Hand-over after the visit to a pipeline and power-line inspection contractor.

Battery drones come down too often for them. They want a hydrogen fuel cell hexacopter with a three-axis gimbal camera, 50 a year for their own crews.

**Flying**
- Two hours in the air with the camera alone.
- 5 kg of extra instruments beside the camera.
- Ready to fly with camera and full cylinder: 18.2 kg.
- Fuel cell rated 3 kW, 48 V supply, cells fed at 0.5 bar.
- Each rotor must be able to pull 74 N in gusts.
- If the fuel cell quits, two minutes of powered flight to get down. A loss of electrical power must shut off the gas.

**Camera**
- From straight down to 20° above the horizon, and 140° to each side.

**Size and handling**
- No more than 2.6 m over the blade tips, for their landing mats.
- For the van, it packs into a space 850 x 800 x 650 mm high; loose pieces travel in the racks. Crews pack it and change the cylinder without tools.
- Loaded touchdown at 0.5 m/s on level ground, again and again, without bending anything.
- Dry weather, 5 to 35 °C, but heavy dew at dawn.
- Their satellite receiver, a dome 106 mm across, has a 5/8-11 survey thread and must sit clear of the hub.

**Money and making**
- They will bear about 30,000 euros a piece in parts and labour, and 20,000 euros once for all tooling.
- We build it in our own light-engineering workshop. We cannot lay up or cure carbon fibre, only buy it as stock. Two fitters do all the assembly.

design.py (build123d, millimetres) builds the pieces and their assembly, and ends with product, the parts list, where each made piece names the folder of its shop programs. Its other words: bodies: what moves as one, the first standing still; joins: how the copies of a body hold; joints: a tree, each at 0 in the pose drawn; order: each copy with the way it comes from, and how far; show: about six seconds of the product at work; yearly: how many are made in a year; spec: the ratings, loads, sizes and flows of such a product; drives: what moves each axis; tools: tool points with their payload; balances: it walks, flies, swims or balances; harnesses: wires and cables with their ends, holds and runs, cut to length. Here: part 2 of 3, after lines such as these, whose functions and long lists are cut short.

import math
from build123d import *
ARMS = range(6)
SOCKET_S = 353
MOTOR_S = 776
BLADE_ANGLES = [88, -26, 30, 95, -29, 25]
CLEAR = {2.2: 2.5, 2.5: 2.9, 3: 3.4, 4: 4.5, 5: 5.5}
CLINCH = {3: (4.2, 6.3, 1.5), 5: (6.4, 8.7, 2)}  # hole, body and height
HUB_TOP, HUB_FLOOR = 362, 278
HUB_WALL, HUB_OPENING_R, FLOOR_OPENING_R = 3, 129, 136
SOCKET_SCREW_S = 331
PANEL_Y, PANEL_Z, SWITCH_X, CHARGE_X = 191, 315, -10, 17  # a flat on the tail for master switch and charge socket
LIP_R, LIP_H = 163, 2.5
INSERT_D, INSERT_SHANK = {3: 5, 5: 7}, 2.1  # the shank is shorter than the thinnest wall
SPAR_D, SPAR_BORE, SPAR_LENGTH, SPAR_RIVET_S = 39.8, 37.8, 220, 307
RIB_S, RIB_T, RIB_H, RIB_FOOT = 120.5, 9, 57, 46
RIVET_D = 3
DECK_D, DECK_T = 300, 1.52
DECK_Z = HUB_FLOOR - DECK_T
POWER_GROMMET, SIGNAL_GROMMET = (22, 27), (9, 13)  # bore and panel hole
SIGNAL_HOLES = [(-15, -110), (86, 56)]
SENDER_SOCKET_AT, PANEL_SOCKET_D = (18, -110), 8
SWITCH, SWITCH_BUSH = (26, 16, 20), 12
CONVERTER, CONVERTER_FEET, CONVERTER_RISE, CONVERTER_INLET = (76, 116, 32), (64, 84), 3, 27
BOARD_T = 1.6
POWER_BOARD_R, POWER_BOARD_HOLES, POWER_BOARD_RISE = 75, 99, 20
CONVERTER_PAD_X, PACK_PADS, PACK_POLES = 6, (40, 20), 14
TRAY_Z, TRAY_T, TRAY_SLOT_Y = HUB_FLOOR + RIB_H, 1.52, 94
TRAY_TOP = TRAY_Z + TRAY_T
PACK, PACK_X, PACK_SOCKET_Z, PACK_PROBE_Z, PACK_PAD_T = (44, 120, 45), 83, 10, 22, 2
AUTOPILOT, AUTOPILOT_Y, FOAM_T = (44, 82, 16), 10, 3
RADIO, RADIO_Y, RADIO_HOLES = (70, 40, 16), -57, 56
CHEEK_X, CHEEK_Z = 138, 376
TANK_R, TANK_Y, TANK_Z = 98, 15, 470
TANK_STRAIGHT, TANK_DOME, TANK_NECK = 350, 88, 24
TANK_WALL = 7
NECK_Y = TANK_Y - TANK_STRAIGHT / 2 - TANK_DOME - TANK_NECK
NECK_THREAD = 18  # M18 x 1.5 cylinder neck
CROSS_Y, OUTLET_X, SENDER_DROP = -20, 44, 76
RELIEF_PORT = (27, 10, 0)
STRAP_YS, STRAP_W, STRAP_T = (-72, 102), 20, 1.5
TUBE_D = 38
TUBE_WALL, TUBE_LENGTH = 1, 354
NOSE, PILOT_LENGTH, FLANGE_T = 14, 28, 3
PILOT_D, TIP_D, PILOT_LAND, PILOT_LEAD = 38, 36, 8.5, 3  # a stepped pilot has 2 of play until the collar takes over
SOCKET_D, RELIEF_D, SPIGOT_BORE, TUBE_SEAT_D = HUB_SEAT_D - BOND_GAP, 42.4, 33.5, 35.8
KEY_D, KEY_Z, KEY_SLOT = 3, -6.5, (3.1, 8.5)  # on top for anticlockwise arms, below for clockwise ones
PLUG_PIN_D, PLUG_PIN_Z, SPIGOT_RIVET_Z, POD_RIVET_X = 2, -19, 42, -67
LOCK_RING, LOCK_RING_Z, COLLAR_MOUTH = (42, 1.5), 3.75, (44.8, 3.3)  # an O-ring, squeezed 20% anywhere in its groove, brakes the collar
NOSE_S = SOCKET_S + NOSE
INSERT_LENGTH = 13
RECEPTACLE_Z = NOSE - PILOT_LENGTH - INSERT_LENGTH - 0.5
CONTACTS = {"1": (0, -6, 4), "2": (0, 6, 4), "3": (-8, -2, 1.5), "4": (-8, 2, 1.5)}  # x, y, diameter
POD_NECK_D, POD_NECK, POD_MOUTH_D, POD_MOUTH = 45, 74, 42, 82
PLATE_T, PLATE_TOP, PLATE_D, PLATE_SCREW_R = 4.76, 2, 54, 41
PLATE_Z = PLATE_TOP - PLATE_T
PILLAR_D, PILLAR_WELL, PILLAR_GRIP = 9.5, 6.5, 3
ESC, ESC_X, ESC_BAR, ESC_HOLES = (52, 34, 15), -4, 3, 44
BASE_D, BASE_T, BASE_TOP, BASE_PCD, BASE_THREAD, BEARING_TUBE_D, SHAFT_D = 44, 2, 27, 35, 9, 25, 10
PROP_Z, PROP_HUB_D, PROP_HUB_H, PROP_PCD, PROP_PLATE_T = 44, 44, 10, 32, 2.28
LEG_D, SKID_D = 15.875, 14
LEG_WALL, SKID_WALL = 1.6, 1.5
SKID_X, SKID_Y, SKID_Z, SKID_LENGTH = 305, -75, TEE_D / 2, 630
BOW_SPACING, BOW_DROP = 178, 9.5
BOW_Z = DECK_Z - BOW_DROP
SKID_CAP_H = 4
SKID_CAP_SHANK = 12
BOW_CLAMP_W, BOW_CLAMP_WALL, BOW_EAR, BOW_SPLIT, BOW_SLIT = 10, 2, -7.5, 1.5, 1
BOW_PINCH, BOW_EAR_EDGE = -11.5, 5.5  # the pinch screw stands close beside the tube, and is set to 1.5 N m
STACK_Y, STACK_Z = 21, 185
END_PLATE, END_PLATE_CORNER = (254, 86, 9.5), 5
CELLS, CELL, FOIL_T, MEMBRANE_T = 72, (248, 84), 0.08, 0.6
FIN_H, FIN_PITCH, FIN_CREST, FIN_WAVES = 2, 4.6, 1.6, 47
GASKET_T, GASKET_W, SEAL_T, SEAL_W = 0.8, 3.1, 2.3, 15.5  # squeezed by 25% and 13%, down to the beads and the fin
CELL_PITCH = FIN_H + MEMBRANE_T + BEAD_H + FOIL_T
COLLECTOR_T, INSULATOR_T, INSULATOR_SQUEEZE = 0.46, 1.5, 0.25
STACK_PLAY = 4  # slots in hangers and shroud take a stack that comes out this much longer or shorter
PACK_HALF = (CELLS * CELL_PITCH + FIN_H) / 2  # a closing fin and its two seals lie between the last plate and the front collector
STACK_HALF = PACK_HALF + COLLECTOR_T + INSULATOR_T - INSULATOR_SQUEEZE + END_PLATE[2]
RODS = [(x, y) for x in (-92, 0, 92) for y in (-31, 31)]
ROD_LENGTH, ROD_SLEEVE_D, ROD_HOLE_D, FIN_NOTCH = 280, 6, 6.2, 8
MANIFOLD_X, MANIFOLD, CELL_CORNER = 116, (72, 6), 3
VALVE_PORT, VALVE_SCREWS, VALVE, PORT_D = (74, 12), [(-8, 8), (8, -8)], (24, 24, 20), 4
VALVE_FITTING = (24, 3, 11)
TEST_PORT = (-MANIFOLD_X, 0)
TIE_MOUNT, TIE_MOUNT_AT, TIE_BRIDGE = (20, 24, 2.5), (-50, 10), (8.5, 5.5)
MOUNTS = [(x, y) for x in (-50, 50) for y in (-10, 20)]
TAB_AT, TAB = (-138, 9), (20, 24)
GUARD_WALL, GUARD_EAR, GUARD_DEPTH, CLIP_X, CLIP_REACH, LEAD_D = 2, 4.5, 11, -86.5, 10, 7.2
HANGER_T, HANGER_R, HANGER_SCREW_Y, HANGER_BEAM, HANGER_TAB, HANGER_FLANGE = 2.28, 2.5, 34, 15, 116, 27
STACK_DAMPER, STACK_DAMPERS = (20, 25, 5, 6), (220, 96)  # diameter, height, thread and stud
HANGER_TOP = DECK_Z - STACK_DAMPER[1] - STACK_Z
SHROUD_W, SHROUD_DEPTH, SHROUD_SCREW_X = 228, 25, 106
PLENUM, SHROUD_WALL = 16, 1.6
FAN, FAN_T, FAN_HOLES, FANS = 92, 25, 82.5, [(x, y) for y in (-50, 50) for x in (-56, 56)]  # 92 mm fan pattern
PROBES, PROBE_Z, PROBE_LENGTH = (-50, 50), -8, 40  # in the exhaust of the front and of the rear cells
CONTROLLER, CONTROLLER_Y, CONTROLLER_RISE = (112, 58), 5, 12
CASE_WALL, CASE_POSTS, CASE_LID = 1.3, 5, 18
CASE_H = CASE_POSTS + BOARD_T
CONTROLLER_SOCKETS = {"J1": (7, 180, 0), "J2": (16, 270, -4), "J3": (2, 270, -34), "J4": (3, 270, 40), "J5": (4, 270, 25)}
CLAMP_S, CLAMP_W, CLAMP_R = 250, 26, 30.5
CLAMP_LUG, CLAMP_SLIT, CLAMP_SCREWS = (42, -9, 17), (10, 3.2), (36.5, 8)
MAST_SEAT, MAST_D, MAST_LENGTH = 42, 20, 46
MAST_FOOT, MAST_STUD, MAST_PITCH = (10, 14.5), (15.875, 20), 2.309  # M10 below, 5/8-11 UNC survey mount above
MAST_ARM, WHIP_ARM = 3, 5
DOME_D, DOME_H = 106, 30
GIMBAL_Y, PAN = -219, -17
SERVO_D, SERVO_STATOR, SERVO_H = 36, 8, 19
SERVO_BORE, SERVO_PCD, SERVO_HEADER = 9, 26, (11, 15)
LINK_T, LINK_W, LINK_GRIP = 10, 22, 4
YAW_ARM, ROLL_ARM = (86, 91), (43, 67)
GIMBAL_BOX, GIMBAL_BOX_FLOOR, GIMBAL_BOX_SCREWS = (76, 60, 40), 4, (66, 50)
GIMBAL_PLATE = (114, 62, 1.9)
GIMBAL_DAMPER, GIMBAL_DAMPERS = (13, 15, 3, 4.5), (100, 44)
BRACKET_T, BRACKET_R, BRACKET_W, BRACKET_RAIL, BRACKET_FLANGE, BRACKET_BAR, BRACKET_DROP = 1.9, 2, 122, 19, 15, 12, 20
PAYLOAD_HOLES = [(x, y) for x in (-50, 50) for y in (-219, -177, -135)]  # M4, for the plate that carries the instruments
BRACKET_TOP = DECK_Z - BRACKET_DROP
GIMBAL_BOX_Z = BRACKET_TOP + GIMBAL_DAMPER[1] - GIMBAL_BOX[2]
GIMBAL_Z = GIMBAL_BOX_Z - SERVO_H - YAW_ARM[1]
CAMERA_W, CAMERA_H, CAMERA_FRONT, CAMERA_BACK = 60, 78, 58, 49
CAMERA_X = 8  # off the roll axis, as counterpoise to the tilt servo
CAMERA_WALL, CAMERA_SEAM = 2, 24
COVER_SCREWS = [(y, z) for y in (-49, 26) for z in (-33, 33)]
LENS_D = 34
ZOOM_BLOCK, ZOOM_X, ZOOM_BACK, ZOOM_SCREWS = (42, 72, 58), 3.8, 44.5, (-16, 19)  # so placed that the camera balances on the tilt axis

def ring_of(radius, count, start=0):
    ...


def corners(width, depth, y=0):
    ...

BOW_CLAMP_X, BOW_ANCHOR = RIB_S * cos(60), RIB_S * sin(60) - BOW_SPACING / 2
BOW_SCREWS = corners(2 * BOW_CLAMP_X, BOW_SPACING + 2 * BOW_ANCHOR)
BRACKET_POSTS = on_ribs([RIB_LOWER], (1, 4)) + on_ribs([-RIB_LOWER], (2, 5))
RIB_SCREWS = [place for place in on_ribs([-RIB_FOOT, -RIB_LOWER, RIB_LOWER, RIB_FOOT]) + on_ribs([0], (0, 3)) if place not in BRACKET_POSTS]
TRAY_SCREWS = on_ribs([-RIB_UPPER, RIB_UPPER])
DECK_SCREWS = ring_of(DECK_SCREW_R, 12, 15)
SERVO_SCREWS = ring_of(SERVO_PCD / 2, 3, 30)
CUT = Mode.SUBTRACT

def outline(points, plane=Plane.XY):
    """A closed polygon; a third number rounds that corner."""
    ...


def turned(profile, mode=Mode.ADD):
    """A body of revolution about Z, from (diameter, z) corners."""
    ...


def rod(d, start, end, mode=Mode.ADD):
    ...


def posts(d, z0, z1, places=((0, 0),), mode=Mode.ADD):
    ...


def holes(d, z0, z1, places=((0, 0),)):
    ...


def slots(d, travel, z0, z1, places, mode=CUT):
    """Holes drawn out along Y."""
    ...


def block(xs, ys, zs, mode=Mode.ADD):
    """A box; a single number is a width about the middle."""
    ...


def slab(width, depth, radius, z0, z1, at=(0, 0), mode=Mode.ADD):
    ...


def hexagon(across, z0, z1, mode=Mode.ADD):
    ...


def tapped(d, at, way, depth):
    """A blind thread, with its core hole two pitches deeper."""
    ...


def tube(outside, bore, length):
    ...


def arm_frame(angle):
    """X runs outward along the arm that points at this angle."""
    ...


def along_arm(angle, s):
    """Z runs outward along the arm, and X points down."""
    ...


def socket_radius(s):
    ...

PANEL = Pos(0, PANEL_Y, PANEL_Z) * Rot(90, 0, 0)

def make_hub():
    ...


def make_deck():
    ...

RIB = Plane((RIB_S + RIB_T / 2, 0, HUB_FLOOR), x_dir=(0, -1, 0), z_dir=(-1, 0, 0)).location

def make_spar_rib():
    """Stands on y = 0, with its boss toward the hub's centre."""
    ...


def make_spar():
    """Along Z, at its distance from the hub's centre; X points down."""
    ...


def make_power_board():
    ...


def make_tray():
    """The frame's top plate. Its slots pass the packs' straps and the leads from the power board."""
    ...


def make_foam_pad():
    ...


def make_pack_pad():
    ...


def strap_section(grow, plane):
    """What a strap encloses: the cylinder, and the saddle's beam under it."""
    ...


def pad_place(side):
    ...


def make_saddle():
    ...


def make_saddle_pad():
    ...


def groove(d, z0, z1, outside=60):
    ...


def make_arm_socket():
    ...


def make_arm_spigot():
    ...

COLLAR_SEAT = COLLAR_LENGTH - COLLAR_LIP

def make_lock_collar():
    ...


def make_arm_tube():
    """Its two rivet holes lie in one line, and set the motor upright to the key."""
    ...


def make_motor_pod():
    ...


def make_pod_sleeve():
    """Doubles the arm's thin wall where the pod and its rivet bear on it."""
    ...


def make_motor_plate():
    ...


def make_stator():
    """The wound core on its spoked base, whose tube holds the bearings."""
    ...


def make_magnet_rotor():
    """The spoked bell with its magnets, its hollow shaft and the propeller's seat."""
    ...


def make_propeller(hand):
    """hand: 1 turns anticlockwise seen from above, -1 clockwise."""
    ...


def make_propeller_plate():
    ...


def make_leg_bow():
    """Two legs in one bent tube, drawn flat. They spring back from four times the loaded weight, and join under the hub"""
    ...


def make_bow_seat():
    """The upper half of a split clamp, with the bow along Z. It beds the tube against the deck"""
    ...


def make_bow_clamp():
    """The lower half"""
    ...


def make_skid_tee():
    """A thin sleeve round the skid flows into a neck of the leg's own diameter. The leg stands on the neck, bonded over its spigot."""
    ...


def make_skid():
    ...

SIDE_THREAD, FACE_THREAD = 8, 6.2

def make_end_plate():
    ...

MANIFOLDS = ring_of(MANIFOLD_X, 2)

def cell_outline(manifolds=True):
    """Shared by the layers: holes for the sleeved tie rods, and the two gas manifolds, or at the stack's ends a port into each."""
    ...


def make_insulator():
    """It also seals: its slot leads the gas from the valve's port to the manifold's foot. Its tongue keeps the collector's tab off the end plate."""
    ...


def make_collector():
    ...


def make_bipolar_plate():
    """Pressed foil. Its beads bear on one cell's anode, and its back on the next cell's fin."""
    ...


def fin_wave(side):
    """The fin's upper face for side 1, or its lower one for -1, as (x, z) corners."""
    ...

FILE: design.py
def fin_plan():
    """Its notches bottom on the tie rods, and are wide enough to let the air round them."""
    depth = CELL[1] / 2 - RODS[-1][1] + ROD_HOLE_D / 2
    with BuildSketch() as sketch:
        Rectangle(FIN_WAVES * FIN_PITCH, CELL[1])
        with Locations(*[(x, math.copysign(CELL[1] / 2, y)) for x, y in RODS]):
            RectangleRounded(FIN_NOTCH, 2 * depth, 1, mode=CUT)
    return sketch.sketch


def make_cathode_fin():
    """Corrugated foil, open at top and bottom: the air in it feeds the cathode and cools the cell."""
    with BuildPart() as part:
        extrude(outline(fin_wave(-1) + fin_wave(1)[::-1], Plane.XZ), CELL[1] / 2, both=True)
        extrude(fin_plan(), FIN_H, mode=Mode.INTERSECT)
    return part.part


def gasket_window():
    """From manifold to manifold, round a tongue at each tie rod."""
    x, y, ring = MANIFOLD_X + MANIFOLD[1] / 2, CELL[1] / 2 - GASKET_W, ROD_HOLE_D / 2 + GASKET_W
    tongues = [corner for u, v in RODS if v < 0 for corner in ((u - ring, -y, 1), (u - ring, v + ring, 6), (u + ring, v + ring, 6), (u + ring, -y, 1))]
    half = [(-x, -y, 2), *tongues, (x, -y, 2)]
    return half + [(-u, -v, radius) for u, v, radius in half]


def make_anode_gasket():
    with BuildPart() as part:
        slab(*CELL, CELL_CORNER, 0, GASKET_T)
        extrude(outline(gasket_window()), GASKET_T, dir=(0, 0, 1), mode=CUT)
        holes(ROD_HOLE_D, 0, GASKET_T, RODS)
    return part.part


SEAL_X = (CELL[0] - SEAL_W) / 2 - MANIFOLD_X


def make_manifold_seal():
    """Carries a manifold across the air's layer, at one end of the fin."""
    with BuildPart() as part:
        slab(SEAL_W, CELL[1], CELL_CORNER, 0, SEAL_T, at=(SEAL_X, 0))
        slots(MANIFOLD[1], MANIFOLD[0] - MANIFOLD[1], 0, SEAL_T, [(0, 0)])
    return part.part


def make_membrane():
    with BuildPart() as part:
        extrude(cell_outline(), MEMBRANE_T)
    return part.part


def bent_section(thick, radius, foot, top, reach):
    """An upright sheet on z = 0 with a flange at its top, seen along X; reach is signed."""
    inner, outer = (thick, 0) if reach > 0 else (0, thick)
    return outline([(foot, outer), (top, outer, radius + thick), (top, reach), (top - thick, reach), (top - thick, inner, radius), (foot, inner)], Plane.YZ)


HANGER_SCREWS = corners(2 * STACK_HALF - END_PLATE[2], 0, HANGER_SCREW_Y)[:2]


def hanger_face(top):
    """The hanger's upright face, with its middle tab drawn up to top."""
    low, high, end, tab = HANGER_SCREW_Y - HANGER_BEAM / 2, HANGER_SCREW_Y + HANGER_BEAM / 2, STACK_HALF + STACK_PLAY, HANGER_TAB / 2
    half = [(end, low, 3), (end, high, 3), (tab, high, 5), (tab, top)]
    with BuildSketch() as sketch:
        add(outline(half + [(-x, *rest) for x, *rest in half[::-1]]))
        with Locations(*HANGER_SCREWS):
            SlotCenterToCenter(STACK_PLAY, CLEAR[4], mode=CUT)
        with Locations((0, high + 3)):
            SlotOverall(64, 20, mode=CUT)
    return sketch.sketch


def make_stack_hanger():
    root = HANGER_TOP - HANGER_T - HANGER_R - 1
    inset = (STACK_DAMPERS[0] - END_PLATE[0]) / 2
    with BuildPart() as part:
        extrude(hanger_face(root), HANGER_T, dir=(0, 0, 1))
        extrude(bent_section(HANGER_T, HANGER_R, root, HANGER_TOP, -HANGER_FLANGE), HANGER_TAB / 2, both=True)
        for x in (-STACK_DAMPERS[1] / 2, STACK_DAMPERS[1] / 2):
            rod(CLEAR[5], (x, root, inset), (x, HANGER_TOP, inset), CUT)
    return part.part


SHROUD_SCREWS = corners(2 * SHROUD_SCREW_X, 2 * STACK_HALF - END_PLATE[2])
FAN_SCREWS = [(x + u, y + v) for x, y in FANS for u, v in corners(FAN_HOLES, FAN_HOLES)]
PROBE_SEATS = [Pos(-SHROUD_W / 2, y, PROBE_Z) * Rot(0, -90, 0) for y in PROBES]


def make_fan_shroud():
    wall, length = SHROUD_WALL, 2 * STACK_HALF + STACK_PLAY
    with BuildPart() as part:
        slab(SHROUD_W, length, 4, -SHROUD_DEPTH, 0)
        slab(SHROUD_W - 2 * wall, length - 2 * wall, 3, wall - PLENUM, 0, mode=CUT)
        slab(SHROUD_W - 2 * wall, length - 2 * wall, 3, -SHROUD_DEPTH, -PLENUM, mode=CUT)
        with Locations(*ring_of(length / 2 - STACK_PLAY, 2, 90)):
            block(2 * SHROUD_SCREW_X, 2 * STACK_PLAY, (-wall, 0))
        for x, y in SHROUD_SCREWS:
            slab(9, END_PLATE[2] + STACK_PLAY, 1, -PLENUM, 0, at=(x, y))
        slots(CLEAR[3], STACK_PLAY, -PLENUM, 0, SHROUD_SCREWS)
        slots(6.1, STACK_PLAY, -SHROUD_DEPTH, -4, SHROUD_SCREWS)
        posts(8, -PLENUM, 9 - PLENUM, FAN_SCREWS)
        holes(2.7, -PLENUM, 0, FAN_SCREWS)
        holes(FAN - 3, -PLENUM, 0, FANS)
        with Locations(*PROBE_SEATS):
            posts(8, -8, 0)
            holes(4.4, -8, 0)
    return part.part


# ---- Antenna clamps


def clamp_outline(seat):
    """The pinch lug points to +X; seat adds the mast's boss opposite."""
    reach, left, right = CLAMP_LUG
    with BuildSketch() as sketch:
        Circle(CLAMP_R)
        add(outline([(0, left), (reach, left, 2), (reach, right, 2), (0, right)]))
        if seat:
            add(outline([(0, 11), (-MAST_SEAT, 11, 0.8), (-MAST_SEAT, -11, 0.8), (0, -11)]))
        fillet([v for v in sketch.vertices() if abs(Vector(v).length - CLAMP_R) < 0.01 and abs(v.Y) > 1], 8.5)
    return sketch.sketch


def make_antenna_clamp(seat=False):
    reach, left, right = CLAMP_LUG
    x, spread = CLAMP_SCREWS
    with BuildPart() as part:
        extrude(clamp_outline(seat), CLAMP_W / 2, both=True)
        Cone(socket_radius(CLAMP_S - CLAMP_W / 2) + 0.03, socket_radius(CLAMP_S + CLAMP_W / 2) + 0.03, CLAMP_W, mode=CUT)
        with Locations((0, CLAMP_SLIT[0])):
            block((0, reach), CLAMP_SLIT[1], CLAMP_W, CUT)
        for z in (-spread, spread):
            rod(3, (x, left - 1, z), (x, CLAMP_SLIT[0], z), CUT)
            rod(CLEAR[3], (x, CLAMP_SLIT[0], z), (x, right, z), CUT)
        tapped(6, (reach, 0, 0), (-1, 0, 0), SIDE_THREAD)
        if seat:
            rod(MAST_FOOT[0], (0, 0, 0), (-MAST_SEAT, 0, 0), CUT)
    return part.part


def make_mast_clamp():
    return make_antenna_clamp(seat=True)


MAST_LOWER = [(MAST_FOOT[0] - 2, -MAST_FOOT[1]), (MAST_FOOT[0], 1 - MAST_FOOT[1]), (MAST_FOOT[0], 0), (MAST_D - 1, 0), (MAST_D, 0.5), (MAST_D, MAST_LENGTH)]
MAST_UPPER = [(MAST_STUD[0] - 3, MAST_LENGTH + MAST_STUD[1]), (MAST_STUD[0], MAST_LENGTH + MAST_STUD[1] - 1.5), (MAST_STUD[0], MAST_LENGTH)]
MAST_RELIEFS = [(8, -3, 0), (12.8, MAST_LENGTH, MAST_LENGTH + 4.15)]


def make_mast():
    with BuildPart() as part:
        turned([(0, MAST_LOWER[0][1]), *MAST_LOWER, *MAST_UPPER[::-1], (0, MAST_UPPER[0][1])])
        for relief in MAST_RELIEFS:
            groove(*relief)
    return part.part


# ---- Gimbal


BRACKET_ENDS = (GIMBAL_Y - GIMBAL_DAMPERS[1] / 2 - 8, round(BRACKET_POSTS[0][1]) + 7)


def bracket_windows():
    """They leave two rails, with a cross bar under each bow."""
    width, length = BRACKET_W - 2 * BRACKET_RAIL, -BRACKET_ENDS[0]
    with BuildSketch() as sketch:
        RectangleRounded(width, BOW_SPACING - BRACKET_BAR, 6)
        with Locations(*ring_of((BOW_SPACING + BRACKET_BAR + length) / 2, 2, 90)):
            RectangleRounded(width, length, 6)
    return sketch.sketch


def bracket_face(edge):
    """The top of the rails, drawn out to edge."""
    front, back = BRACKET_ENDS
    with BuildSketch() as sketch:
        add(outline([(-edge, front), (edge, front), (edge, back), (-edge, back)]))
        add(bracket_windows(), mode=CUT)
        for d, places in ((CLEAR[4], BRACKET_POSTS + PAYLOAD_HOLES), (CLINCH[3][0], corners(*GIMBAL_DAMPERS, GIMBAL_Y))):
            with Locations(*places):
                Circle(d / 2, mode=CUT)
    return sketch.sketch


def make_gimbal_bracket():
    """The payload's rails hang from the centre frame, and their turned-down edges stiffen them."""
    front, back = BRACKET_ENDS
    outer, inner = BRACKET_W / 2, BRACKET_W / 2 - BRACKET_T
    root, low = inner - BRACKET_R - 1, BRACKET_T - BRACKET_FLANGE
    flange = [(root, 0), (inner, 0, BRACKET_R), (inner, low), (outer, low), (outer, BRACKET_T, BRACKET_R + BRACKET_T), (root, BRACKET_T)]
    with BuildPart() as part:
        extrude(bracket_face(root), BRACKET_T, dir=(0, 0, 1))
        for side in (-1, 1):
            extrude(outline([(side * x, *rest) for x, *rest in flange], Plane.XZ.offset(-front)), back - front, dir=(0, 1, 0))
    return part.part


def make_gimbal_plate():
    width, depth, thick = GIMBAL_PLATE
    with BuildPart() as part:
        slab(width, depth, 7, 0, thick)
        for x in (-width / 2, width / 2):
            slab(32, 26, 6, 0, thick, at=(x, 0), mode=CUT)
        holes(CLEAR[3], 0, thick, corners(*GIMBAL_DAMPERS) + corners(*GIMBAL_BOX_SCREWS))
    return part.part


CARD_W, CARD_Y, BOX_INLET = 50, -21.5, (-15, 24)


def make_gimbal_box():
    width, depth, height = GIMBAL_BOX
    floor = GIMBAL_BOX_FLOOR
    with BuildPart() as part:
        slab(width, depth, 5, 0, height)
        chamfer(part.edges().group_by(Axis.Z)[0], 2)
        slab(width - 4, depth - 4, 3, floor, height, mode=CUT)
        posts(7.5, floor, height, corners(*GIMBAL_BOX_SCREWS))
        holes(2.3, height - 10, height, corners(*GIMBAL_BOX_SCREWS))
        # Two grooved rails take the controller card, whose port faces a window in front.
        with Locations(*ring_of(CARD_W / 2, 2)):
            block(5, (1 - depth / 2, CARD_Y + 4), (floor, height))
        block(CARD_W + 0.6, (CARD_Y - 0.25, CARD_Y + BOARD_T + 0.25), (floor, height), CUT)
        block(16, (-depth / 2, 3 - depth / 2), (12, 20), CUT)
        holes(CLEAR[2.5], 0, floor, SERVO_SCREWS)
        slab(SERVO_BORE + 1, 22, 2, 0, floor, at=(0, 6), mode=CUT)
        rod(9, (BOX_INLET[0], 20, BOX_INLET[1]), (BOX_INLET[0], depth, BOX_INLET[1]), CUT)
    return part.part


def gimbal_link(reach, drop):
    """A hollow elbow from a rotor on z = 0 to the next stator on y = reach, drop lower."""

    def elbow(inset, past):
        a, b = inset, LINK_T - inset
        return outline([(-past, -a), (reach + b, -a, 24 - a), (reach + b, -drop - past), (reach + a, -drop - past), (reach + a, -b, 24 - b), (-past, -b)], Plane.YZ)

    with BuildPart() as pad:
        turned([(0, 0), (SERVO_D + 1, 0), (SERVO_D + 1, -LINK_T, 1.5), (0, -LINK_T)])
    seats = [Location(), Pos(0, reach, -drop) * Rot(90, 0, 0)]
    with BuildPart() as part:
        extrude(elbow(0, 0), LINK_W / 2, both=True)
        chamfer([e for e in part.edges() if abs(e.center().X) > 1], 1)
        with Locations(*seats):
            add(pad.part)
            holes(CLEAR[2.5], -LINK_T, 0, SERVO_SCREWS)
            holes(5.2, -LINK_T, -LINK_GRIP, SERVO_SCREWS)
            holes(SERVO_BORE + 1, -3, 0)
            block(SERVO_BORE + 1, (0, SERVO_HEADER[1] + 2), (-3, 0), CUT)
        extrude(elbow(1.5, 6), 6.5, both=True, mode=CUT)
    return part.part


def make_yaw_arm():
    return gimbal_link(*YAW_ARM)


def make_roll_arm():
    return gimbal_link(*ROLL_ARM)


def camera_body(wall):
    front, back, half = wall - CAMERA_FRONT, CAMERA_BACK - wall, CAMERA_H / 2 - wall
    with BuildPart() as body:
        side = outline([(front, -half, 7 - wall), (back, -half, 18 - wall), (back, half, 18 - wall), (front, half, 7 - wall)], Plane.YZ)
        extrude(side, CAMERA_W / 2 - wall, both=True)
        chamfer([e for e in body.edges() if abs(e.center().X) > 1], 4 - wall / 2)
    return body.part


TILT_FACE = SERVO_H - ROLL_ARM[0] - CAMERA_X
TILT_SEAT = Plane((TILT_FACE, 0, 0), x_dir=(0, 0, 1), z_dir=(-1, 0, 0)).location


def make_camera_housing():
    half = CAMERA_H / 2
    with BuildPart() as part:
        add(camera_body(0))
        add(camera_body(CAMERA_WALL), mode=CUT)
        block((CAMERA_SEAM, CAMERA_W), 200, 200, CUT)
        with Locations(TILT_SEAT):
            posts(SERVO_D, -LINK_GRIP, 0)
            holes(CLEAR[2.5], -LINK_GRIP, 0, SERVO_SCREWS)
            holes(SERVO_BORE + 1, -LINK_GRIP, 0)
        for y, z in COVER_SCREWS:
            block((CAMERA_SEAM - 10, CAMERA_SEAM), (y - 3, y + 3), (z * 0.91, z * 1.14))
            rod(1.7, (CAMERA_SEAM - 8, y, z), (CAMERA_SEAM, y, z), CUT)
        feet = [(ZOOM_X, y) for y in ZOOM_SCREWS]
        posts(12, 1 - half, -ZOOM_BLOCK[2] / 2, feet)
        holes(CLEAR[2.5], -half, 0, feet)
        holes(5.2, -half, -ZOOM_BLOCK[2] / 2 - LINK_GRIP, feet)
        with Locations(Plane.XZ.offset(CAMERA_FRONT)):
            posts(LENS_D + 10, -1, 3)
            holes(LENS_D + 0.5, 0, 3)
            holes(LENS_D - 4, -3, 0)
            holes(8, -0.8, 0, [(19, 24)])
    return part.part


def make_camera_cover():
    with BuildPart() as part:
        add(camera_body(0))
        add(camera_body(CAMERA_WALL), mode=CUT)
        block((-CAMERA_W, CAMERA_SEAM), 200, 200, CUT)
        with Locations(Plane.YZ.offset(CAMERA_SEAM)):
            posts(7, 0, 4.3, COVER_SCREWS)
            holes(CLEAR[2.2], 0, 6, COVER_SCREWS)
            holes(4.6, 3, 7, COVER_SCREWS)
    return part.part


# ---- Stack controller in its case


def make_stack_controller():
    with BuildPart() as part:
        with Locations((0, CONTROLLER_Y)):
            block(*CONTROLLER, (0, BOARD_T))
        holes(3.2, 0, BOARD_T, MOUNTS)
    return part.part


def case_shell(height, z0, z1):
    """Walls round the board, hollow from z0 to z1."""
    width, depth = (size + 1 for size in CONTROLLER)
    slab(width + 2 * CASE_WALL, depth + 2 * CASE_WALL, 2, 0, height, at=(0, CONTROLLER_Y))
    slab(width, depth, 0.7, z0, z1, at=(0, CONTROLLER_Y), mode=CUT)


def make_controller_case():
    with BuildPart() as part:
        case_shell(CASE_H, CASE_WALL, CASE_H)
        posts(7, 0, CASE_POSTS, MOUNTS)
        holes(CLEAR[3], 0, CASE_POSTS, MOUNTS)
    return part.part


def make_controller_cover():
    """The sockets fill the notches in its rim."""
    with BuildPart() as part:
        case_shell(CASE_LID, 0, CASE_LID - CASE_WALL)
        posts(7, 0, CASE_LID, MOUNTS)
        holes(CLEAR[3], 0, CASE_LID, MOUNTS)
        for pins, side, offset in CONTROLLER_SOCKETS.values():
            edge = CONTROLLER[side // 90 % 2] / 2
            with Locations(Pos(0, CONTROLLER_Y) * Rot(0, 0, side) * Pos(edge, offset)):
                block((0, 3), 2 * pins + 4.6, (0, 5.4), CUT)
    return part.part


# ---- Bought units, drawn by their outsides


def make_cylinder():
    """Along Z from the face of its neck."""
    middle = TANK_NECK + TANK_DOME + TANK_STRAIGHT / 2
    with BuildPart() as part:
        for wall, mode in ((0, Mode.ADD), (TANK_WALL, CUT)):
            half, d = TANK_STRAIGHT / 2 + TANK_DOME - wall, 2 * (TANK_R - wall)
            turned([(0, middle - half), (d, middle - half, TANK_DOME - wall), (d, middle + half, TANK_DOME - wall), (0, middle + half)], mode)
        turned([(0, 0), (34, 0), (34, 10), (44, 12), (56, TANK_NECK + 4), (0, TANK_NECK + 4)])
        holes(NECK_THREAD, 0, TANK_NECK + 2 * TANK_WALL)
    return part.part


def make_regulator():
    """Fill port to the left, outlet to the right with the relief valve's port behind it, shut-off knob on top, pressure sender below."""
    with BuildPart() as part:
        rod(38, (0, 0, 0), (0, 2 * CROSS_Y, 0))
        chamfer(part.edges().filter_by(GeomType.CIRCLE), 2)
        rod(NECK_THREAD, (0, 0, 0), (0, 20, 0))
        rod(16, (0, 0, 0), (0, 2 * CROSS_Y - 5, 0))
        with Locations((0, CROSS_Y, 0)):
            for d, x in ((22, -44), (18, 34), (12, OUTLET_X)):
                rod(d, (0, 0, 0), (x, 0, 0))
            rod(30, (-22, 0, 0), (-40, 0, 0))
            posts(12, 0, 24)
            posts(28, 22, 33)
            holes(5, 22, 33, ring_of(15, 10))
            posts(14, -56, 0)
            posts(17, -32, -24)
            posts(9, -SENDER_DROP, 0)
            rod(12, (RELIEF_PORT[0], 0, 0), RELIEF_PORT)
            rod(PORT_D, (0, 0, 0), (OUTLET_X, 0, 0), CUT)
            rod(5, (RELIEF_PORT[0], 0, 0), RELIEF_PORT, CUT)
        rod(PORT_D + 1, (0, CROSS_Y - 3, 0), (0, 20, 0), CUT)
    return part.part


def make_cylinder_strap():
    with BuildPart() as part:
        extrude(strap_section(STRAP_T, Plane.XZ), STRAP_W / 2, both=True)
        x = -TANK_R - 1
        extrude(outline([(x, TANK_Z - 22), (x, TANK_Z + 8), (x - 7, TANK_Z + 4, 2), (x - 7, TANK_Z - 18, 2)], Plane.XZ), STRAP_W / 2 + 3, both=True)
        extrude(strap_section(0, Plane.XZ), STRAP_W, both=True, mode=CUT)
    return part.part


def make_pack():
    """Its two AS150 poles and its thermistor's socket face +Y."""
    end = PACK[1] / 2
    with BuildPart() as part:
        block(PACK[0], PACK[1], (0, PACK[2]))
        fillet(part.edges().filter_by(Axis.Y), 3)
        for x in (-PACK_POLES / 2, PACK_POLES / 2):
            rod(11, (x, end, PACK_SOCKET_Z), (x, end + 2, PACK_SOCKET_Z))
        with Locations((0, end, PACK_PROBE_Z)):
            block(5, (-3, 0), 5, CUT)
    return part.part


def make_converter():
    """Hangs by four feet from z = 0, with its fins in the stack's intake air and a bullet socket in each end."""
    width, length, height = CONVERTER
    low = -CONVERTER_RISE - height
    with BuildPart() as part:
        slab(width, length, 4, low, -CONVERTER_RISE)
        with GridLocations(0, 6, 1, 14):
            block(width, 4.5, (low, low + 13), CUT)
        posts(8, -CONVERTER_RISE, 0, corners(*CONVERTER_FEET))
        holes(3, -7, 0, corners(*CONVERTER_FEET))
        with PolarLocations(0, 2):
            rod(13, (0, length / 2, -CONVERTER_INLET), (0, length / 2 + 2, -CONVERTER_INLET))
    return part.part


def make_pack_strap():
    height = TRAY_T + PACK_PAD_T + PACK[2]
    with BuildPart() as part:
        with BuildSketch(Plane.XZ):
            with Locations((0, height / 2)):
                RectangleRounded(PACK[0] + 2 * STRAP_T, height + 2 * STRAP_T, STRAP_T)
                Rectangle(PACK[0], height, mode=CUT)
        extrude(amount=STRAP_W / 2, both=True)
    return part.part


def make_master_switch():
    """Stands on z = 0, with its threaded bush and lever below."""
    width, depth, height = SWITCH
    with BuildPart() as part:
        slab(width, depth, 2, 0, height)
        posts(SWITCH_BUSH, -11, 0)
        rod(4.5, (0, 0, -9), (0, -3, -25))
    return part.part


def make_autopilot():
    width, depth, height = AUTOPILOT
    with BuildPart() as part:
        slab(width, depth, 3, 0, height)
        chamfer(part.edges().group_by(Axis.Z)[-1], 1.5)
        for xs in ((-2.5, 18.5), (-17, -7)):
            block(xs, (depth / 2 - 3, depth / 2), (5.5, 10.5), CUT)
    return part.part


def make_radio():
    width, depth, height = RADIO
    with BuildPart() as part:
        slab(width, depth, 3, 0, height)
        with GridLocations(6, 0, 10, 1):
            block(3, depth, (height - 3, height), CUT)
        for x in (-24, 24):
            rod(6.3, (x, 0, 7), (x, -depth / 2 - 4, 7))
        block(11, (-depth / 2, 3 - depth / 2), (4.5, 9.5), CUT)
        holes(3, 0, 7, ring_of(RADIO_HOLES / 2, 2))
    return part.part


def make_speed_controller():
    """Hangs by its heat spreader, whose top is z = 0."""
    with BuildPart() as part:
        slab(ESC[0], ESC[1], 3, -ESC_BAR - ESC[2], -ESC_BAR, at=(ESC_X, 0))
        slab(14, ESC_HOLES + 8, 3, -ESC_BAR, 0)
        with GridLocations(0, 5, 1, 6):
            block(80, 2.5, (-ESC_BAR - ESC[2], -ESC[2]), CUT)
        holes(CLEAR[3], -ESC_BAR, 0, ring_of(ESC_HOLES / 2, 2, 90))
    return part.part


def make_arm_receptacle():
    """The tip of the socket's screw enters the hole in its side, which clocks it and lets it float."""
    z = SOCKET_SCREW_S - SOCKET_S - RECEPTACLE_Z
    with BuildPart() as part:
        posts(TIP_D - 0.2, 0, INSERT_LENGTH)
        for x, y, d in CONTACTS.values():
            with Locations((x, y, INSERT_LENGTH)):
                CounterSinkHole(d / 2, d / 2 + 0.6, INSERT_LENGTH - 3)
        rod(3.2, (4 - TIP_D / 2, 0, z), (-TIP_D, 0, z), CUT)
    return part.part


def make_arm_plug():
    """A dowel in its side clocks it. Its pins are shorter than the key's slot, so the key engages first."""
    z = PLUG_PIN_Z + PILOT_LENGTH
    with BuildPart() as part:
        posts(SPIGOT_BORE - 0.1, 0, INSERT_LENGTH)
        for x, y, d in CONTACTS.values():
            posts(d, 1 - KEY_SLOT[1], 0, [(x, y)])
        chamfer(part.edges().group_by(Axis.Z)[0], 0.4)
        rod(PLUG_PIN_D, (TIP_D / 2 - 6.2, 0, z), (TIP_D, 0, z), CUT)
    return part.part


def make_solenoid_valve():
    width, height, depth = VALVE
    x, y, z = VALVE_FITTING
    with BuildPart() as part:
        slab(width, height, 2, 0, depth)
        rod(10, (0, 0, z), (0, -42, z))
        slab(22, 24, 3, 1, depth + 1, at=(0, -27))
        rod(11, (0, y, z), VALVE_FITTING)
        rod(PORT_D, (0, y, z), VALVE_FITTING, CUT)
        holes(PORT_D, 0, z + 2)
        holes(3.2, 0, depth, VALVE_SCREWS)
    return part.part


def make_test_elbow():
    with BuildPart() as part:
        posts(5, -4, 0)
        hexagon(9, 0, 4)
        posts(10, 4, 17)
        rod(9, (0, 0, 11), (15, 0, 11))
        rod(11, (15, 0, 11), (18, 0, 11))
        rod(6, (18, 0, 11), (23, 0, 11))
    return part.part


def make_relief_valve():
    with BuildPart() as part:
        posts(5, -4, 0)
        hexagon(11, 0, 5)
        posts(10, 5, 18)
        holes(3, 14, 18)
    return part.part


def make_fan_frame():
    """Hangs below z = 0; the leads leave a lug on its +X side."""
    with BuildPart() as part:
        slab(FAN, FAN, 5, -FAN_T, 0)
        holes(FAN - 3, -FAN_T, 0)
        with PolarLocations(0, 2, 0, 180):
            block(FAN - 1, 4, (-FAN_T, 2.5 - FAN_T))
        for d in (54, 72):
            turned([(d - 2, -FAN_T), (d + 2, -FAN_T), (d + 2, 1.5 - FAN_T), (d - 2, 1.5 - FAN_T)])
        posts(36, -FAN_T, 3 - FAN_T)
        posts(10, -FAN_T, -6)
        block((FAN / 2 - 1, FAN / 2 + 5), 6, (-9, -3))
        holes(4.3, -FAN_T, 0, corners(FAN_HOLES, FAN_HOLES))
    return part.part


def make_fan_impeller():
    """Turns clockwise seen from above, high edge first, and so draws the air down through the cells."""
    with BuildPart() as part:
        posts(36, 4 - FAN_T, -2)
        with PolarLocations(29, 7):
            with Locations((0, 0, -11.5)):
                Box(27, 20, 1.2, rotation=(-48, 0, 0))
        holes(10.1, -FAN_T, -6)
    return part.part


def make_air_probe():
    with BuildPart() as part:
        turned([(0, -PROBE_LENGTH), (4, -PROBE_LENGTH, 1.5), (4, 0), (7, 0), (7, 3), (0, 3)])
    return part.part


def make_satellite_antenna():
    with BuildPart() as part:
        with BuildSketch(Plane.XZ):
            with BuildLine():
                r = DOME_D / 2
                Polyline((0, DOME_H), (0, 0), (13, 0), (17, 5), (r - 5, 8), (r, 11), (r, 14))
                Spline((r, 14), (r - 14, 24), (0, DOME_H), tangents=[(-0.3, 1), (-1, 0)])
            make_face()
        revolve(axis=Axis.Z)
        holes(MAST_STUD[0], 0, MAST_STUD[1] + 2)
    return part.part


def make_whip(d, length):
    with BuildPart() as part:
        turned([(0, -6), (6, -6), (6, 0), (d, 0), (d, 0.55 * length), (0.62 * d, length, 2), (0, length)])
    return part.part


def make_servo_stator():
    with BuildPart() as part:
        posts(SERVO_D, 0, SERVO_STATOR - 0.5)
        posts(16, 0, SERVO_H - 4)
        block(8, SERVO_HEADER, (-6, 0))
        holes(SERVO_BORE, 0, SERVO_H)
        holes(2.5, 0, 5.5, SERVO_SCREWS)
    return part.part


def make_servo_rotor():
    with BuildPart() as part:
        posts(SERVO_D, SERVO_STATOR, SERVO_H)
        chamfer(part.edges().filter_by(GeomType.CIRCLE), 0.6)
        holes(16.1, 0, SERVO_H - 4)
        holes(SERVO_BORE, 0, SERVO_H)
        holes(2.5, SERVO_H - 5.5, SERVO_H, SERVO_SCREWS)
    return part.part

def make_gimbal_controller():
    with BuildPart() as part:
        block(CARD_W, (CARD_Y, CARD_Y + BOARD_T), (GIMBAL_BOX_FLOOR, GIMBAL_BOX[2] - 0.4))
        block(18, (CARD_Y - 6.2, CARD_Y), (11, 21))
        for x in (-14, 0):
            block((x - 5, x + 5), (CARD_Y, CARD_Y + 6), (28, 34))
    return part.part


def make_zoom_block():
    width, depth, height = ZOOM_BLOCK
    with BuildPart() as part:
        block(width, (ZOOM_BACK - depth, ZOOM_BACK), height)
        chamfer(part.edges().filter_by(Axis.Y), 3)
        rod(36, (-ZOOM_X, 0, 0), (-ZOOM_X, 4 - CAMERA_FRONT, 0))
        rod(26, (-ZOOM_X, 6 - CAMERA_FRONT, 0), (-ZOOM_X, 4 - CAMERA_FRONT, 0), CUT)
        block((-width / 2 - 5, 0), (ZOOM_BACK - 14, ZOOM_BACK - 8), 10)
        holes(2.5, -height / 2, 5.5 - height / 2, [(0, y) for y in ZOOM_SCREWS])
    return part.part


def make_lens_window():
    with BuildPart() as part:
        posts(LENS_D, 0, 2)
    return part.part


def make_damper(d, height, thread, stud):
    """Rubber bobbin: a stud below z = 0, a tapped bush on top."""
    with BuildPart() as part:
        turned([(0, -stud), (thread, -stud), (thread, 0), (d, 0), (d, 2), (0.7 * d, height / 2, d / 2), (d, height - 2), (d, height), (0, height)])
        holes(thread, height - 1.7 * thread, height)
    return part.part


def make_grommet(bore, hole):
    with BuildPart() as part:
        turned([(bore, -2, 0.8), (hole + 4, -2, 1), (hole + 4, 0), (hole, 0), (hole, DECK_T), (hole + 2, DECK_T), (hole - 0.5, DECK_T + 2), (bore, DECK_T + 2, 0.8)])
    return part.part


def make_lead_clip():
    """P-clip: its ears lie on z = 0, and its loop runs along X."""
    start, end = ((x, -CLIP_REACH, LEAD_D / 2 + 1) for x in (-4.5, 4.5))
    with BuildPart() as part:
        block(9, (-CLIP_REACH, 4), (0, 2))
        rod(LEAD_D + 2, start, end)
        rod(LEAD_D, start, end, CUT)
        holes(CLEAR[3], 0, 2)
    return part.part


def make_tie_mount():
    width, height, thick = TIE_MOUNT
    reach, top = TIE_BRIDGE
    with BuildPart() as part:
        slab(width, height, 2, 0, thick)
        with Locations(*ring_of(reach, 2, 90)):
            block(10, 3, (thick, top))
            block(5, 3, (thick, top - 1.2), CUT)
        holes(CLEAR[3], 0, thick)
    return part.part


def make_skid_cap():
    """A domed plug, flush with the tube."""
    shank = 1.03 * (SKID_D - 2 * SKID_WALL)
    with BuildPart() as part:
        turned([(0, SKID_CAP_H), (SKID_D, SKID_CAP_H, 3), (SKID_D, 0), (shank, 0), (shank, 2 - SKID_CAP_SHANK), (shank - 1.5, -SKID_CAP_SHANK), (0, -SKID_CAP_SHANK)])
    return part.part


def make_panel_socket():
    with BuildPart() as part:
        hexagon(11, -3, 0)
        posts(PANEL_SOCKET_D, -10, 8)
    return part.part


def make_socket_cap():
    with BuildPart() as part:
        turned([(0, -13), (10, -13), (11, -12.5), (11, -3), (0, -3)])
        holes(PANEL_SOCKET_D, -11, -3)
    return part.part


def make_sender_plug():
    with BuildPart() as part:
        posts(12, -14, -3)
        posts(10, -27, -14)
        rod(8, (0, 0, -22), (-16, 0, -22))
        holes(PANEL_SOCKET_D, -11, -3)
    return part.part


def make_spacer(d, length):
    """Male-female, with its stud below z = 0."""
    across, stud = {3: (5.5, 5), 4: (7, 8)}[d]
    with BuildPart() as part:
        hexagon(across, 0, length)
        holes(d, length - 7, length)
        posts(d, -stud, 0)
    return part.part


def make_blind_rivet(grip):
    """As set, with its head on z = 0."""
    d = RIVET_D
    with BuildPart() as part:
        turned([(0, -grip - 2.2), (d, -grip - 2.2), (1.4 * d, -grip - 1), (1.4 * d, -grip - 0.15), (d, -grip - 0.05), (d, 0), (2 * d, 0), (2 * d, 0.3), (d, 0.9), (0, 0.9)])
        holes(d / 2, 0, 1)
    return part.part


# ---- Standard parts


def make_button_screw(d, length):
    head, key = {2.5: (4.7, 1.5), 3: (5.7, 2), 4: (7.6, 2.5), 5: (9.5, 3)}[d]
    with BuildPart() as part:
        turned([(0, -length), (0.77 * d, -length), (d, 0.12 * d - length), (d, 0), (head, 0), (head, 0.1 * d), (0.85 * head, 0.3 * d), (0.5 * head, 0.55 * d), (0, 0.55 * d)])
        hexagon(key, 0.15 * d, d, CUT)
    return part.part


def make_cap_screw(d, length):
    head, key = {3: (5.5, 2.5), 5: (8.5, 4)}[d]
    with BuildPart() as part:
        turned([(0, -length), (0.77 * d, -length), (d, 0.12 * d - length), (d, 0), (head, 0), (head, 0.9 * d), (0.9 * head, d), (0, d)])
        hexagon(key, 0.45 * d, d, CUT)
    return part.part


def make_tapping_screw(d, length):
    with BuildPart() as part:
        turned([(0, -length), (0.2 * d, -length), (d, 0.8 * d - length), (d, 0), (1.9 * d, 0), (1.9 * d, 0.48 * d), (1.25 * d, 0.83 * d), (0, 0.83 * d)])
        with PolarLocations(0, 2, 0, 180):
            block(d, 0.22 * d, (0.38 * d, d), CUT)
    return part.part


def make_pin(d, z0, z1):
    with BuildPart() as part:
        posts(d, z0, z1)
        chamfer(part.edges().filter_by(GeomType.CIRCLE), d / 10)
    return part.part


def make_nut(d, across, height):
    with BuildPart() as part:
        hexagon(across, 0, height)
        holes(d, 0, height)
    return part.part


def make_lock_nut(d):
    across, height, top = {4: (7, 3.2, 5), 5: (8, 4.7, 6.2)}[d]
    with BuildPart() as part:
        add(make_nut(d, across, height))
        turned([(d, height), (0.94 * across, height), (0.94 * across, top - 0.1 * across), (0.8 * across, top), (d, top)])
    return part.part


def make_o_ring(bore, cord):
    with BuildPart() as part:
        Torus((bore + cord) / 2, cord / 2)
    return part.part


def make_clinch_nut(d):
    hole, body, height = CLINCH[d]
    with BuildPart() as part:
        posts(hole, -0.9, 0)
        posts(body, 0, height)
        holes(d, -1, height)
    return part.part


def make_insert(d):
    """Pressed in from inside the hub, so that the screw draws its flange against the wall."""
    with BuildPart() as part:
        turned([(d, -INSERT_SHANK), (INSERT_D[d], -INSERT_SHANK), (INSERT_D[d], 0), (3 * d + 1, 0), (3 * d + 1, 1.2), (INSERT_D[d] + 1, 1.2), (INSERT_D[d] + 1, d), (d, d)])
    return part.part


# ---- Where things stand

FLIP = Rot(180, 0, 0)
DECK = Pos(0, 0, DECK_Z)
SOCKETS = [along_arm(60 * k, SOCKET_S) for k in ARMS]
SPIGOTS = [along_arm(60 * k, NOSE_S) for k in ARMS]
KEYED_SOCKETS, KEYED_SPIGOTS = ([frames[k] * Rot(0, 0, 180 * (k % 2)) for k in ARMS] for frames in (SOCKETS, SPIGOTS))
SPARS = [along_arm(60 * k, 0) for k in ARMS]
ABOVE, BELOW = Rot(0, -90, 0), Rot(0, 90, 0)
MOTORS = [arm_frame(60 * k) * Pos(MOTOR_S, 0, 0) for k in ARMS]
ROTORS = [MOTORS[k] * Rot(0, 0, BLADE_ANGLES[k] - 60 * k) for k in ARMS]
BOW_CLAMPS = [Pos(x, y, BOW_Z) * Rot(0, 0, 0 if y > 0 else 180) * Plane.YZ.location for x, y in corners(2 * BOW_CLAMP_X, BOW_SPACING)]
TEES = [Pos(x, y, SKID_Z) * Rot(0, 0, 0 if x > 0 else 180) for x, y in corners(2 * SKID_X, BOW_SPACING)]
SKIDS = [Pos(x, SKID_Y, SKID_Z) * Rot(90, 0, 0) for x in (-SKID_X, SKID_X)]
STACK = Pos(0, STACK_Y, STACK_Z)
ENDS = [STACK * Rot(0, 0, turn) * Rot(90, 0, 0) for turn in (0, 180)]
FACES = [end * Pos(0, 0, STACK_HALF) for end in ENDS]
SIDES = [STACK * Rot(0, 0, turn) * Plane.YZ.offset(END_PLATE[0] / 2).location for turn in (0, 180)]
CLIP_SEATS = [face * Pos(CLIP_X, END_PLATE[1] / 2, -END_PLATE[2] / 2) * Rot(-90, 0, 0) for face in FACES]
SHROUD = STACK * Pos(0, 0, -END_PLATE[1] / 2)
FAN_SEATS = [SHROUD * Pos(x, y, -PLENUM) * Rot(0, 0, 0 if x < 0 else 180) for x, y in FANS]
CLAMPS = [along_arm(60 * k, CLAMP_S) for k in (MAST_ARM, WHIP_ARM)]
MAST = CLAMPS[0] * Pos(-MAST_SEAT, 0, 0) * Rot(0, -90, 0)
WHIPS = [clamp * Pos(CLAMP_LUG[0], 0, 0) * Rot(0, 90, 0) for clamp in CLAMPS]
NECK = Pos(0, NECK_Y, TANK_Z)
SENDER_PLUG = DECK * Pos(*SENDER_SOCKET_AT) * Rot(0, 0, 45)
BOX = Pos(0, GIMBAL_Y, GIMBAL_BOX_Z)
BRACKET = Pos(0, 0, BRACKET_TOP - BRACKET_T)
GIMBAL = Pos(0, GIMBAL_Y, GIMBAL_Z) * Rot(0, 0, PAN)
CAMERA = GIMBAL * Pos(CAMERA_X, 0, 0)
YAW = GIMBAL * Pos(0, 0, YAW_ARM[1])
ROLL = GIMBAL * Plane((0, ROLL_ARM[1], 0), x_dir=(0, 0, -1), z_dir=(0, 1, 0)).location
SERVO_STATORS = [BOX * Rot(0, 180, 0), *[link * Pos(0, reach, -drop) * Rot(90, 0, 0) for link, (reach, drop) in ((YAW, YAW_ARM), (ROLL, ROLL_ARM))]]
SERVO_SEATS = [YAW, ROLL, CAMERA * TILT_SEAT]
FIN_SEATS = [ENDS[0] * Pos(0, 0, k * CELL_PITCH - PACK_HALF) for k in range(CELLS + 1)]
CELL_SEATS = FIN_SEATS[:CELLS]
SLEEVE_HALF = STACK_HALF - END_PLATE[2] - 0.5


def copies(piece, frames=(Location(),), places=((0, 0),), z=0, turn=Location()):
    """The piece at each place, at height z, in each frame."""
    return [frame * Pos(x, y, z) * turn * piece for frame in frames for x, y in places]


if __name__ == "__main__":
    assembly = Compound(children=[
        Location() * make_hub(),  # Hub-1
        *copies(make_insert(3), places=DECK_SCREWS, z=HUB_FLOOR + HUB_WALL),  # Deck insert
        *copies(make_insert(5), places=ring_of(CHEEK_X, 2), z=HUB_TOP + LIP_H - HUB_WALL, turn=FLIP),  # Saddle insert
        DECK * make_deck(),  # Deck-1
        *copies(make_button_screw(3, 8), [DECK], DECK_SCREWS, turn=FLIP),  # Deck screw
        *copies(make_spar_rib(), [Rot(0, 0, 60 * k) * RIB for k in ARMS]),  # Spar rib
        *copies(make_button_screw(4, 8), [DECK], RIB_SCREWS, turn=FLIP),  # Rib screw
        *copies(make_spar(), SPARS),  # Spar
        *copies(make_pin(KEY_D, 0, 6), SPARS, [(2.5 - SPAR_D / 2, 0)], RIB_S, ABOVE),  # Spar pin
        *copies(make_blind_rivet(socket_radius(SPAR_RIVET_S - RIVET_D) - SPAR_BORE / 2), SPARS, [(socket_radius(SPAR_RIVET_S - RIVET_D), 0)], SPAR_RIVET_S, BELOW),  # Spar rivet
        *copies(make_clinch_nut(5), [DECK], corners(*STACK_DAMPERS, STACK_Y), DECK_T),  # Damper nut
        DECK * make_grommet(*POWER_GROMMET),  # Power grommet-1
        *copies(make_grommet(*SIGNAL_GROMMET), [DECK], SIGNAL_HOLES),  # Signal grommet
        *copies(make_master_switch(), [PANEL], [(SWITCH_X, 0)], HUB_WALL),  # Master switch
        *copies(make_nut(SWITCH_BUSH, 18, 6), [PANEL], [(SWITCH_X, 0)], turn=FLIP),  # Switch nut
        *copies(make_panel_socket(), [PANEL], [(CHARGE_X, 0)]),  # Charge socket
        *copies(make_nut(PANEL_SOCKET_D, 13, 4), [PANEL], [(CHARGE_X, 0)], HUB_WALL),  # Charge nut
        *copies(make_socket_cap(), [PANEL], [(CHARGE_X, 0)]),  # Charge cap
        DECK * make_converter(),  # Converter-1
        *copies(make_button_screw(3, 6), [DECK], corners(*CONVERTER_FEET), DECK_T),  # Converter screw
        *copies(make_panel_socket(), [DECK], [SENDER_SOCKET_AT]),  # Sender socket
        *copies(make_nut(PANEL_SOCKET_D, 13, 4), [DECK], [SENDER_SOCKET_AT], DECK_T),  # Sender nut
        SENDER_PLUG * make_sender_plug(),  # Sender plug-1
        *copies(tube(4.2, 3, POWER_BOARD_RISE), [DECK], corners(POWER_BOARD_HOLES, POWER_BOARD_HOLES)),  # Board standoff
        *copies(make_power_board(), [DECK], z=POWER_BOARD_RISE),  # Power board
        *copies(make_button_screw(3, 6), [DECK], corners(POWER_BOARD_HOLES, POWER_BOARD_HOLES), POWER_BOARD_RISE + BOARD_T),  # Board screw
        Pos(0, 0, TRAY_Z) * make_tray(),  # Tray-1
        *copies(make_button_screw(4, 8), places=TRAY_SCREWS, z=TRAY_TOP),  # Tray screw
        Pos(0, AUTOPILOT_Y, TRAY_TOP) * make_foam_pad(),  # Foam pad-1
        Pos(0, AUTOPILOT_Y, TRAY_TOP + FOAM_T) * make_autopilot(),  # Autopilot-1
        Pos(0, RADIO_Y, TRAY_TOP) * make_radio(),  # Radio-1
        *copies(make_button_screw(3, 6), [Pos(0, RADIO_Y, TRAY_Z)], ring_of(RADIO_HOLES / 2, 2), turn=FLIP),  # Radio screw
        *copies(make_pack_pad(), places=ring_of(PACK_X, 2), z=TRAY_TOP),  # Pack pad
        *copies(make_pack(), places=ring_of(PACK_X, 2), z=TRAY_TOP + PACK_PAD_T),  # Buffer pack
        *copies(make_pack_strap(), places=ring_of(PACK_X, 2), z=TRAY_Z),  # Pack strap
        Location() * make_saddle(),  # Saddle-1
        *copies(make_cap_screw(5, 20), places=ring_of(CHEEK_X, 2), z=CHEEK_Z),  # Saddle screw
        *copies(make_saddle_pad(), [pad_place(-1), pad_place(1)]),  # Saddle pad
        NECK * Rot(-90, 0, 0) * make_cylinder(),  # Hydrogen cylinder-1
        NECK * make_regulator(),  # Regulator-1
        NECK * Pos(0, CROSS_Y, 0) * Pos(RELIEF_PORT) * Rot(-90, 0, 0) * make_relief_valve(),  # Relief valve-1
        *copies(make_cylinder_strap(), places=[(0, y) for y in STRAP_YS]),  # Cylinder strap

        *copies(make_arm_socket(), KEYED_SOCKETS),  # Arm socket
        *copies(make_button_screw(3, 8), SPARS, [(-socket_radius(SOCKET_SCREW_S - 2), 0)], SOCKET_SCREW_S, ABOVE),  # Socket screw
        *copies(make_o_ring(*LOCK_RING), SOCKETS, z=LOCK_RING_Z),  # Lock ring
        *copies(make_arm_receptacle(), SOCKETS, z=RECEPTACLE_Z),  # Arm receptacle
        *copies(make_arm_spigot(), KEYED_SPIGOTS),  # Arm spigot
        *copies(make_pin(KEY_D, 0, 6), KEYED_SPIGOTS, [(-PILOT_D / 2 - 2, 0)], KEY_Z, BELOW),  # Key pin
        *copies(make_arm_plug(), SPIGOTS, z=-PILOT_LENGTH),  # Arm plug
        *copies(make_pin(PLUG_PIN_D, 0, 6), SPIGOTS, [(TIP_D / 2 - 0.2, 0)], PLUG_PIN_Z, ABOVE),  # Plug pin
        *copies(make_lock_collar(), SPIGOTS, z=FLANGE_T - COLLAR_SEAT),  # Lock collar
        *copies(make_arm_tube(), SPIGOTS, z=FLANGE_T),  # Arm tube
        *copies(make_blind_rivet((TUBE_D - SPIGOT_BORE) / 2), SPIGOTS, [(TUBE_D / 2, 0)], SPIGOT_RIVET_Z, BELOW),  # Spigot rivet
        *copies(make_pod_sleeve(), MOTORS),  # Pod sleeve
        *copies(make_motor_pod(), MOTORS),  # Motor pod
        *copies(make_blind_rivet((POD_NECK_D - TUBE_D) / 2 + TUBE_WALL), MOTORS, [(POD_RIVET_X, 0)], -POD_NECK_D / 2, FLIP),  # Pod rivet
        *copies(make_motor_plate(), MOTORS, z=PLATE_Z),  # Motor plate
        *copies(make_cap_screw(3, 8), MOTORS, ring_of(PLATE_SCREW_R, 4, 45), PLATE_Z - PILLAR_GRIP, FLIP),  # Pod screw
        *copies(make_speed_controller(), MOTORS, z=PLATE_Z),  # Speed controller
        *copies(make_button_screw(3, 6), MOTORS, ring_of(ESC_HOLES / 2, 2, 90), PLATE_Z - ESC_BAR, FLIP),  # Spreader screw
        *copies(make_button_screw(4, 12), MOTORS, ring_of(BASE_PCD / 2, 4, 45), PLATE_Z, FLIP),  # Motor screw
        *copies(make_stator(), MOTORS),  # Motor stator
        *copies(make_magnet_rotor(), ROTORS),  # Magnet rotor
        *copies(make_propeller(1), ROTORS[::2], z=PROP_Z),  # Propeller CCW
        *copies(make_propeller(-1), ROTORS[1::2], z=PROP_Z),  # Propeller CW
        *copies(make_propeller_plate(), ROTORS, z=PROP_Z + PROP_HUB_H),  # Propeller plate
        *copies(make_button_screw(3, 20), ROTORS, ring_of(PROP_PCD / 2, 4, 45), PROP_Z + PROP_HUB_H + PROP_PLATE_T),  # Propeller screw

        *copies(make_leg_bow(), places=ring_of(BOW_SPACING / 2, 2, -90), turn=Rot(90, 0, 0)),  # Leg bow
        *copies(make_bow_seat(), BOW_CLAMPS),  # Bow seat
        *copies(make_bow_clamp(), BOW_CLAMPS),  # Bow clamp
        *copies(make_button_screw(4, 25), places=BOW_SCREWS, z=BOW_Z + BOW_EAR, turn=FLIP),  # Bow screw
        *copies(make_button_screw(4, 16), BOW_CLAMPS, [(BOW_PINCH, BOW_EAR)], turn=Rot(90, 0, 0)),  # Bow pinch screw
        *copies(make_skid_tee(), TEES),  # Skid tee
        *copies(make_skid(), SKIDS, z=-SKID_LENGTH / 2),  # Skid
        *copies(make_skid_cap(), [skid * end for end in (Location(), FLIP) for skid in SKIDS], z=SKID_LENGTH / 2),  # Skid cap

        *copies(make_cathode_fin(), FIN_SEATS),  # Cathode fin
        *copies(make_manifold_seal(), [seat * Rot(0, 0, turn) for seat in FIN_SEATS for turn in (0, 180)], MANIFOLDS[:1]),  # Manifold seal
        *copies(make_membrane(), CELL_SEATS, z=FIN_H),  # Membrane
        *copies(make_anode_gasket(), CELL_SEATS, z=CELL_PITCH - FOIL_T, turn=FLIP),  # Anode gasket
        *copies(make_bipolar_plate(), CELL_SEATS, z=CELL_PITCH, turn=FLIP),  # Bipolar plate
        *copies(make_collector(), ENDS, z=PACK_HALF),  # Collector
        *copies(make_insulator(), ENDS, z=PACK_HALF + COLLECTOR_T),  # Insulator
        *copies(make_end_plate(), FACES, z=-END_PLATE[2]),  # End plate
        *copies(make_pin(4, -ROD_LENGTH, 0), ENDS[:1], RODS, ROD_LENGTH / 2),  # Tie rod
        *copies(tube(ROD_SLEEVE_D, 4.1, 2 * SLEEVE_HALF), ENDS[:1], RODS, -SLEEVE_HALF),  # Rod sleeve
        *copies(tube(9, 4.3, 0.5), FACES, RODS),  # Rod washer
        *copies(make_lock_nut(4), FACES, RODS, 0.5),  # Rod nut
        *copies(make_button_screw(5, 10), ENDS, [TAB_AT], PACK_HALF + COLLECTOR_T),  # Terminal screw
        *copies(make_lock_nut(5), ENDS, [TAB_AT], PACK_HALF, FLIP),  # Terminal nut
        *copies(make_solenoid_valve(), FACES, [VALVE_PORT]),  # Solenoid valve
        *copies(make_cap_screw(3, 25), [face * Pos(*VALVE_PORT) for face in FACES], VALVE_SCREWS, VALVE[2]),  # Valve screw
        *copies(make_test_elbow(), FACES, [TEST_PORT], turn=Rot(0, 0, -40)),  # Test elbow
        *copies(make_tie_mount(), FACES[:1], [TIE_MOUNT_AT]),  # Tie mount
        *copies(make_button_screw(3, 8), FACES[:1], [TIE_MOUNT_AT], TIE_MOUNT[2]),  # Mount screw
        *copies(make_spacer(3, CONTROLLER_RISE), FACES[1:], MOUNTS),  # Controller spacer
        *copies(make_controller_case(), FACES[1:], z=CONTROLLER_RISE),  # Controller case
        *copies(make_stack_controller(), FACES[1:], z=CONTROLLER_RISE + CASE_POSTS),  # Stack controller
        *copies(make_controller_cover(), FACES[1:], z=CONTROLLER_RISE + CASE_H),  # Controller cover
        *copies(make_button_screw(3, 30), FACES[1:], MOUNTS, CONTROLLER_RISE + CASE_H + CASE_LID),  # Controller screw
        SHROUD * make_fan_shroud(),  # Fan shroud-1
        *copies(make_cap_screw(3, 10), [SHROUD], SHROUD_SCREWS, -4, FLIP),  # Shroud screw
        *copies(make_fan_frame(), FAN_SEATS),  # Fan frame
        *copies(make_fan_impeller(), FAN_SEATS),  # Fan impeller
        *copies(make_tapping_screw(3.5, 32), [SHROUD], FAN_SCREWS, -PLENUM - FAN_T, FLIP),  # Fan screw
        *copies(make_air_probe(), [SHROUD * seat for seat in PROBE_SEATS]),  # Air probe
        *copies(make_damper(*STACK_DAMPER), [DECK], corners(*STACK_DAMPERS, STACK_Y), turn=FLIP),  # Stack damper
        *copies(make_stack_hanger(), SIDES),  # Stack hanger
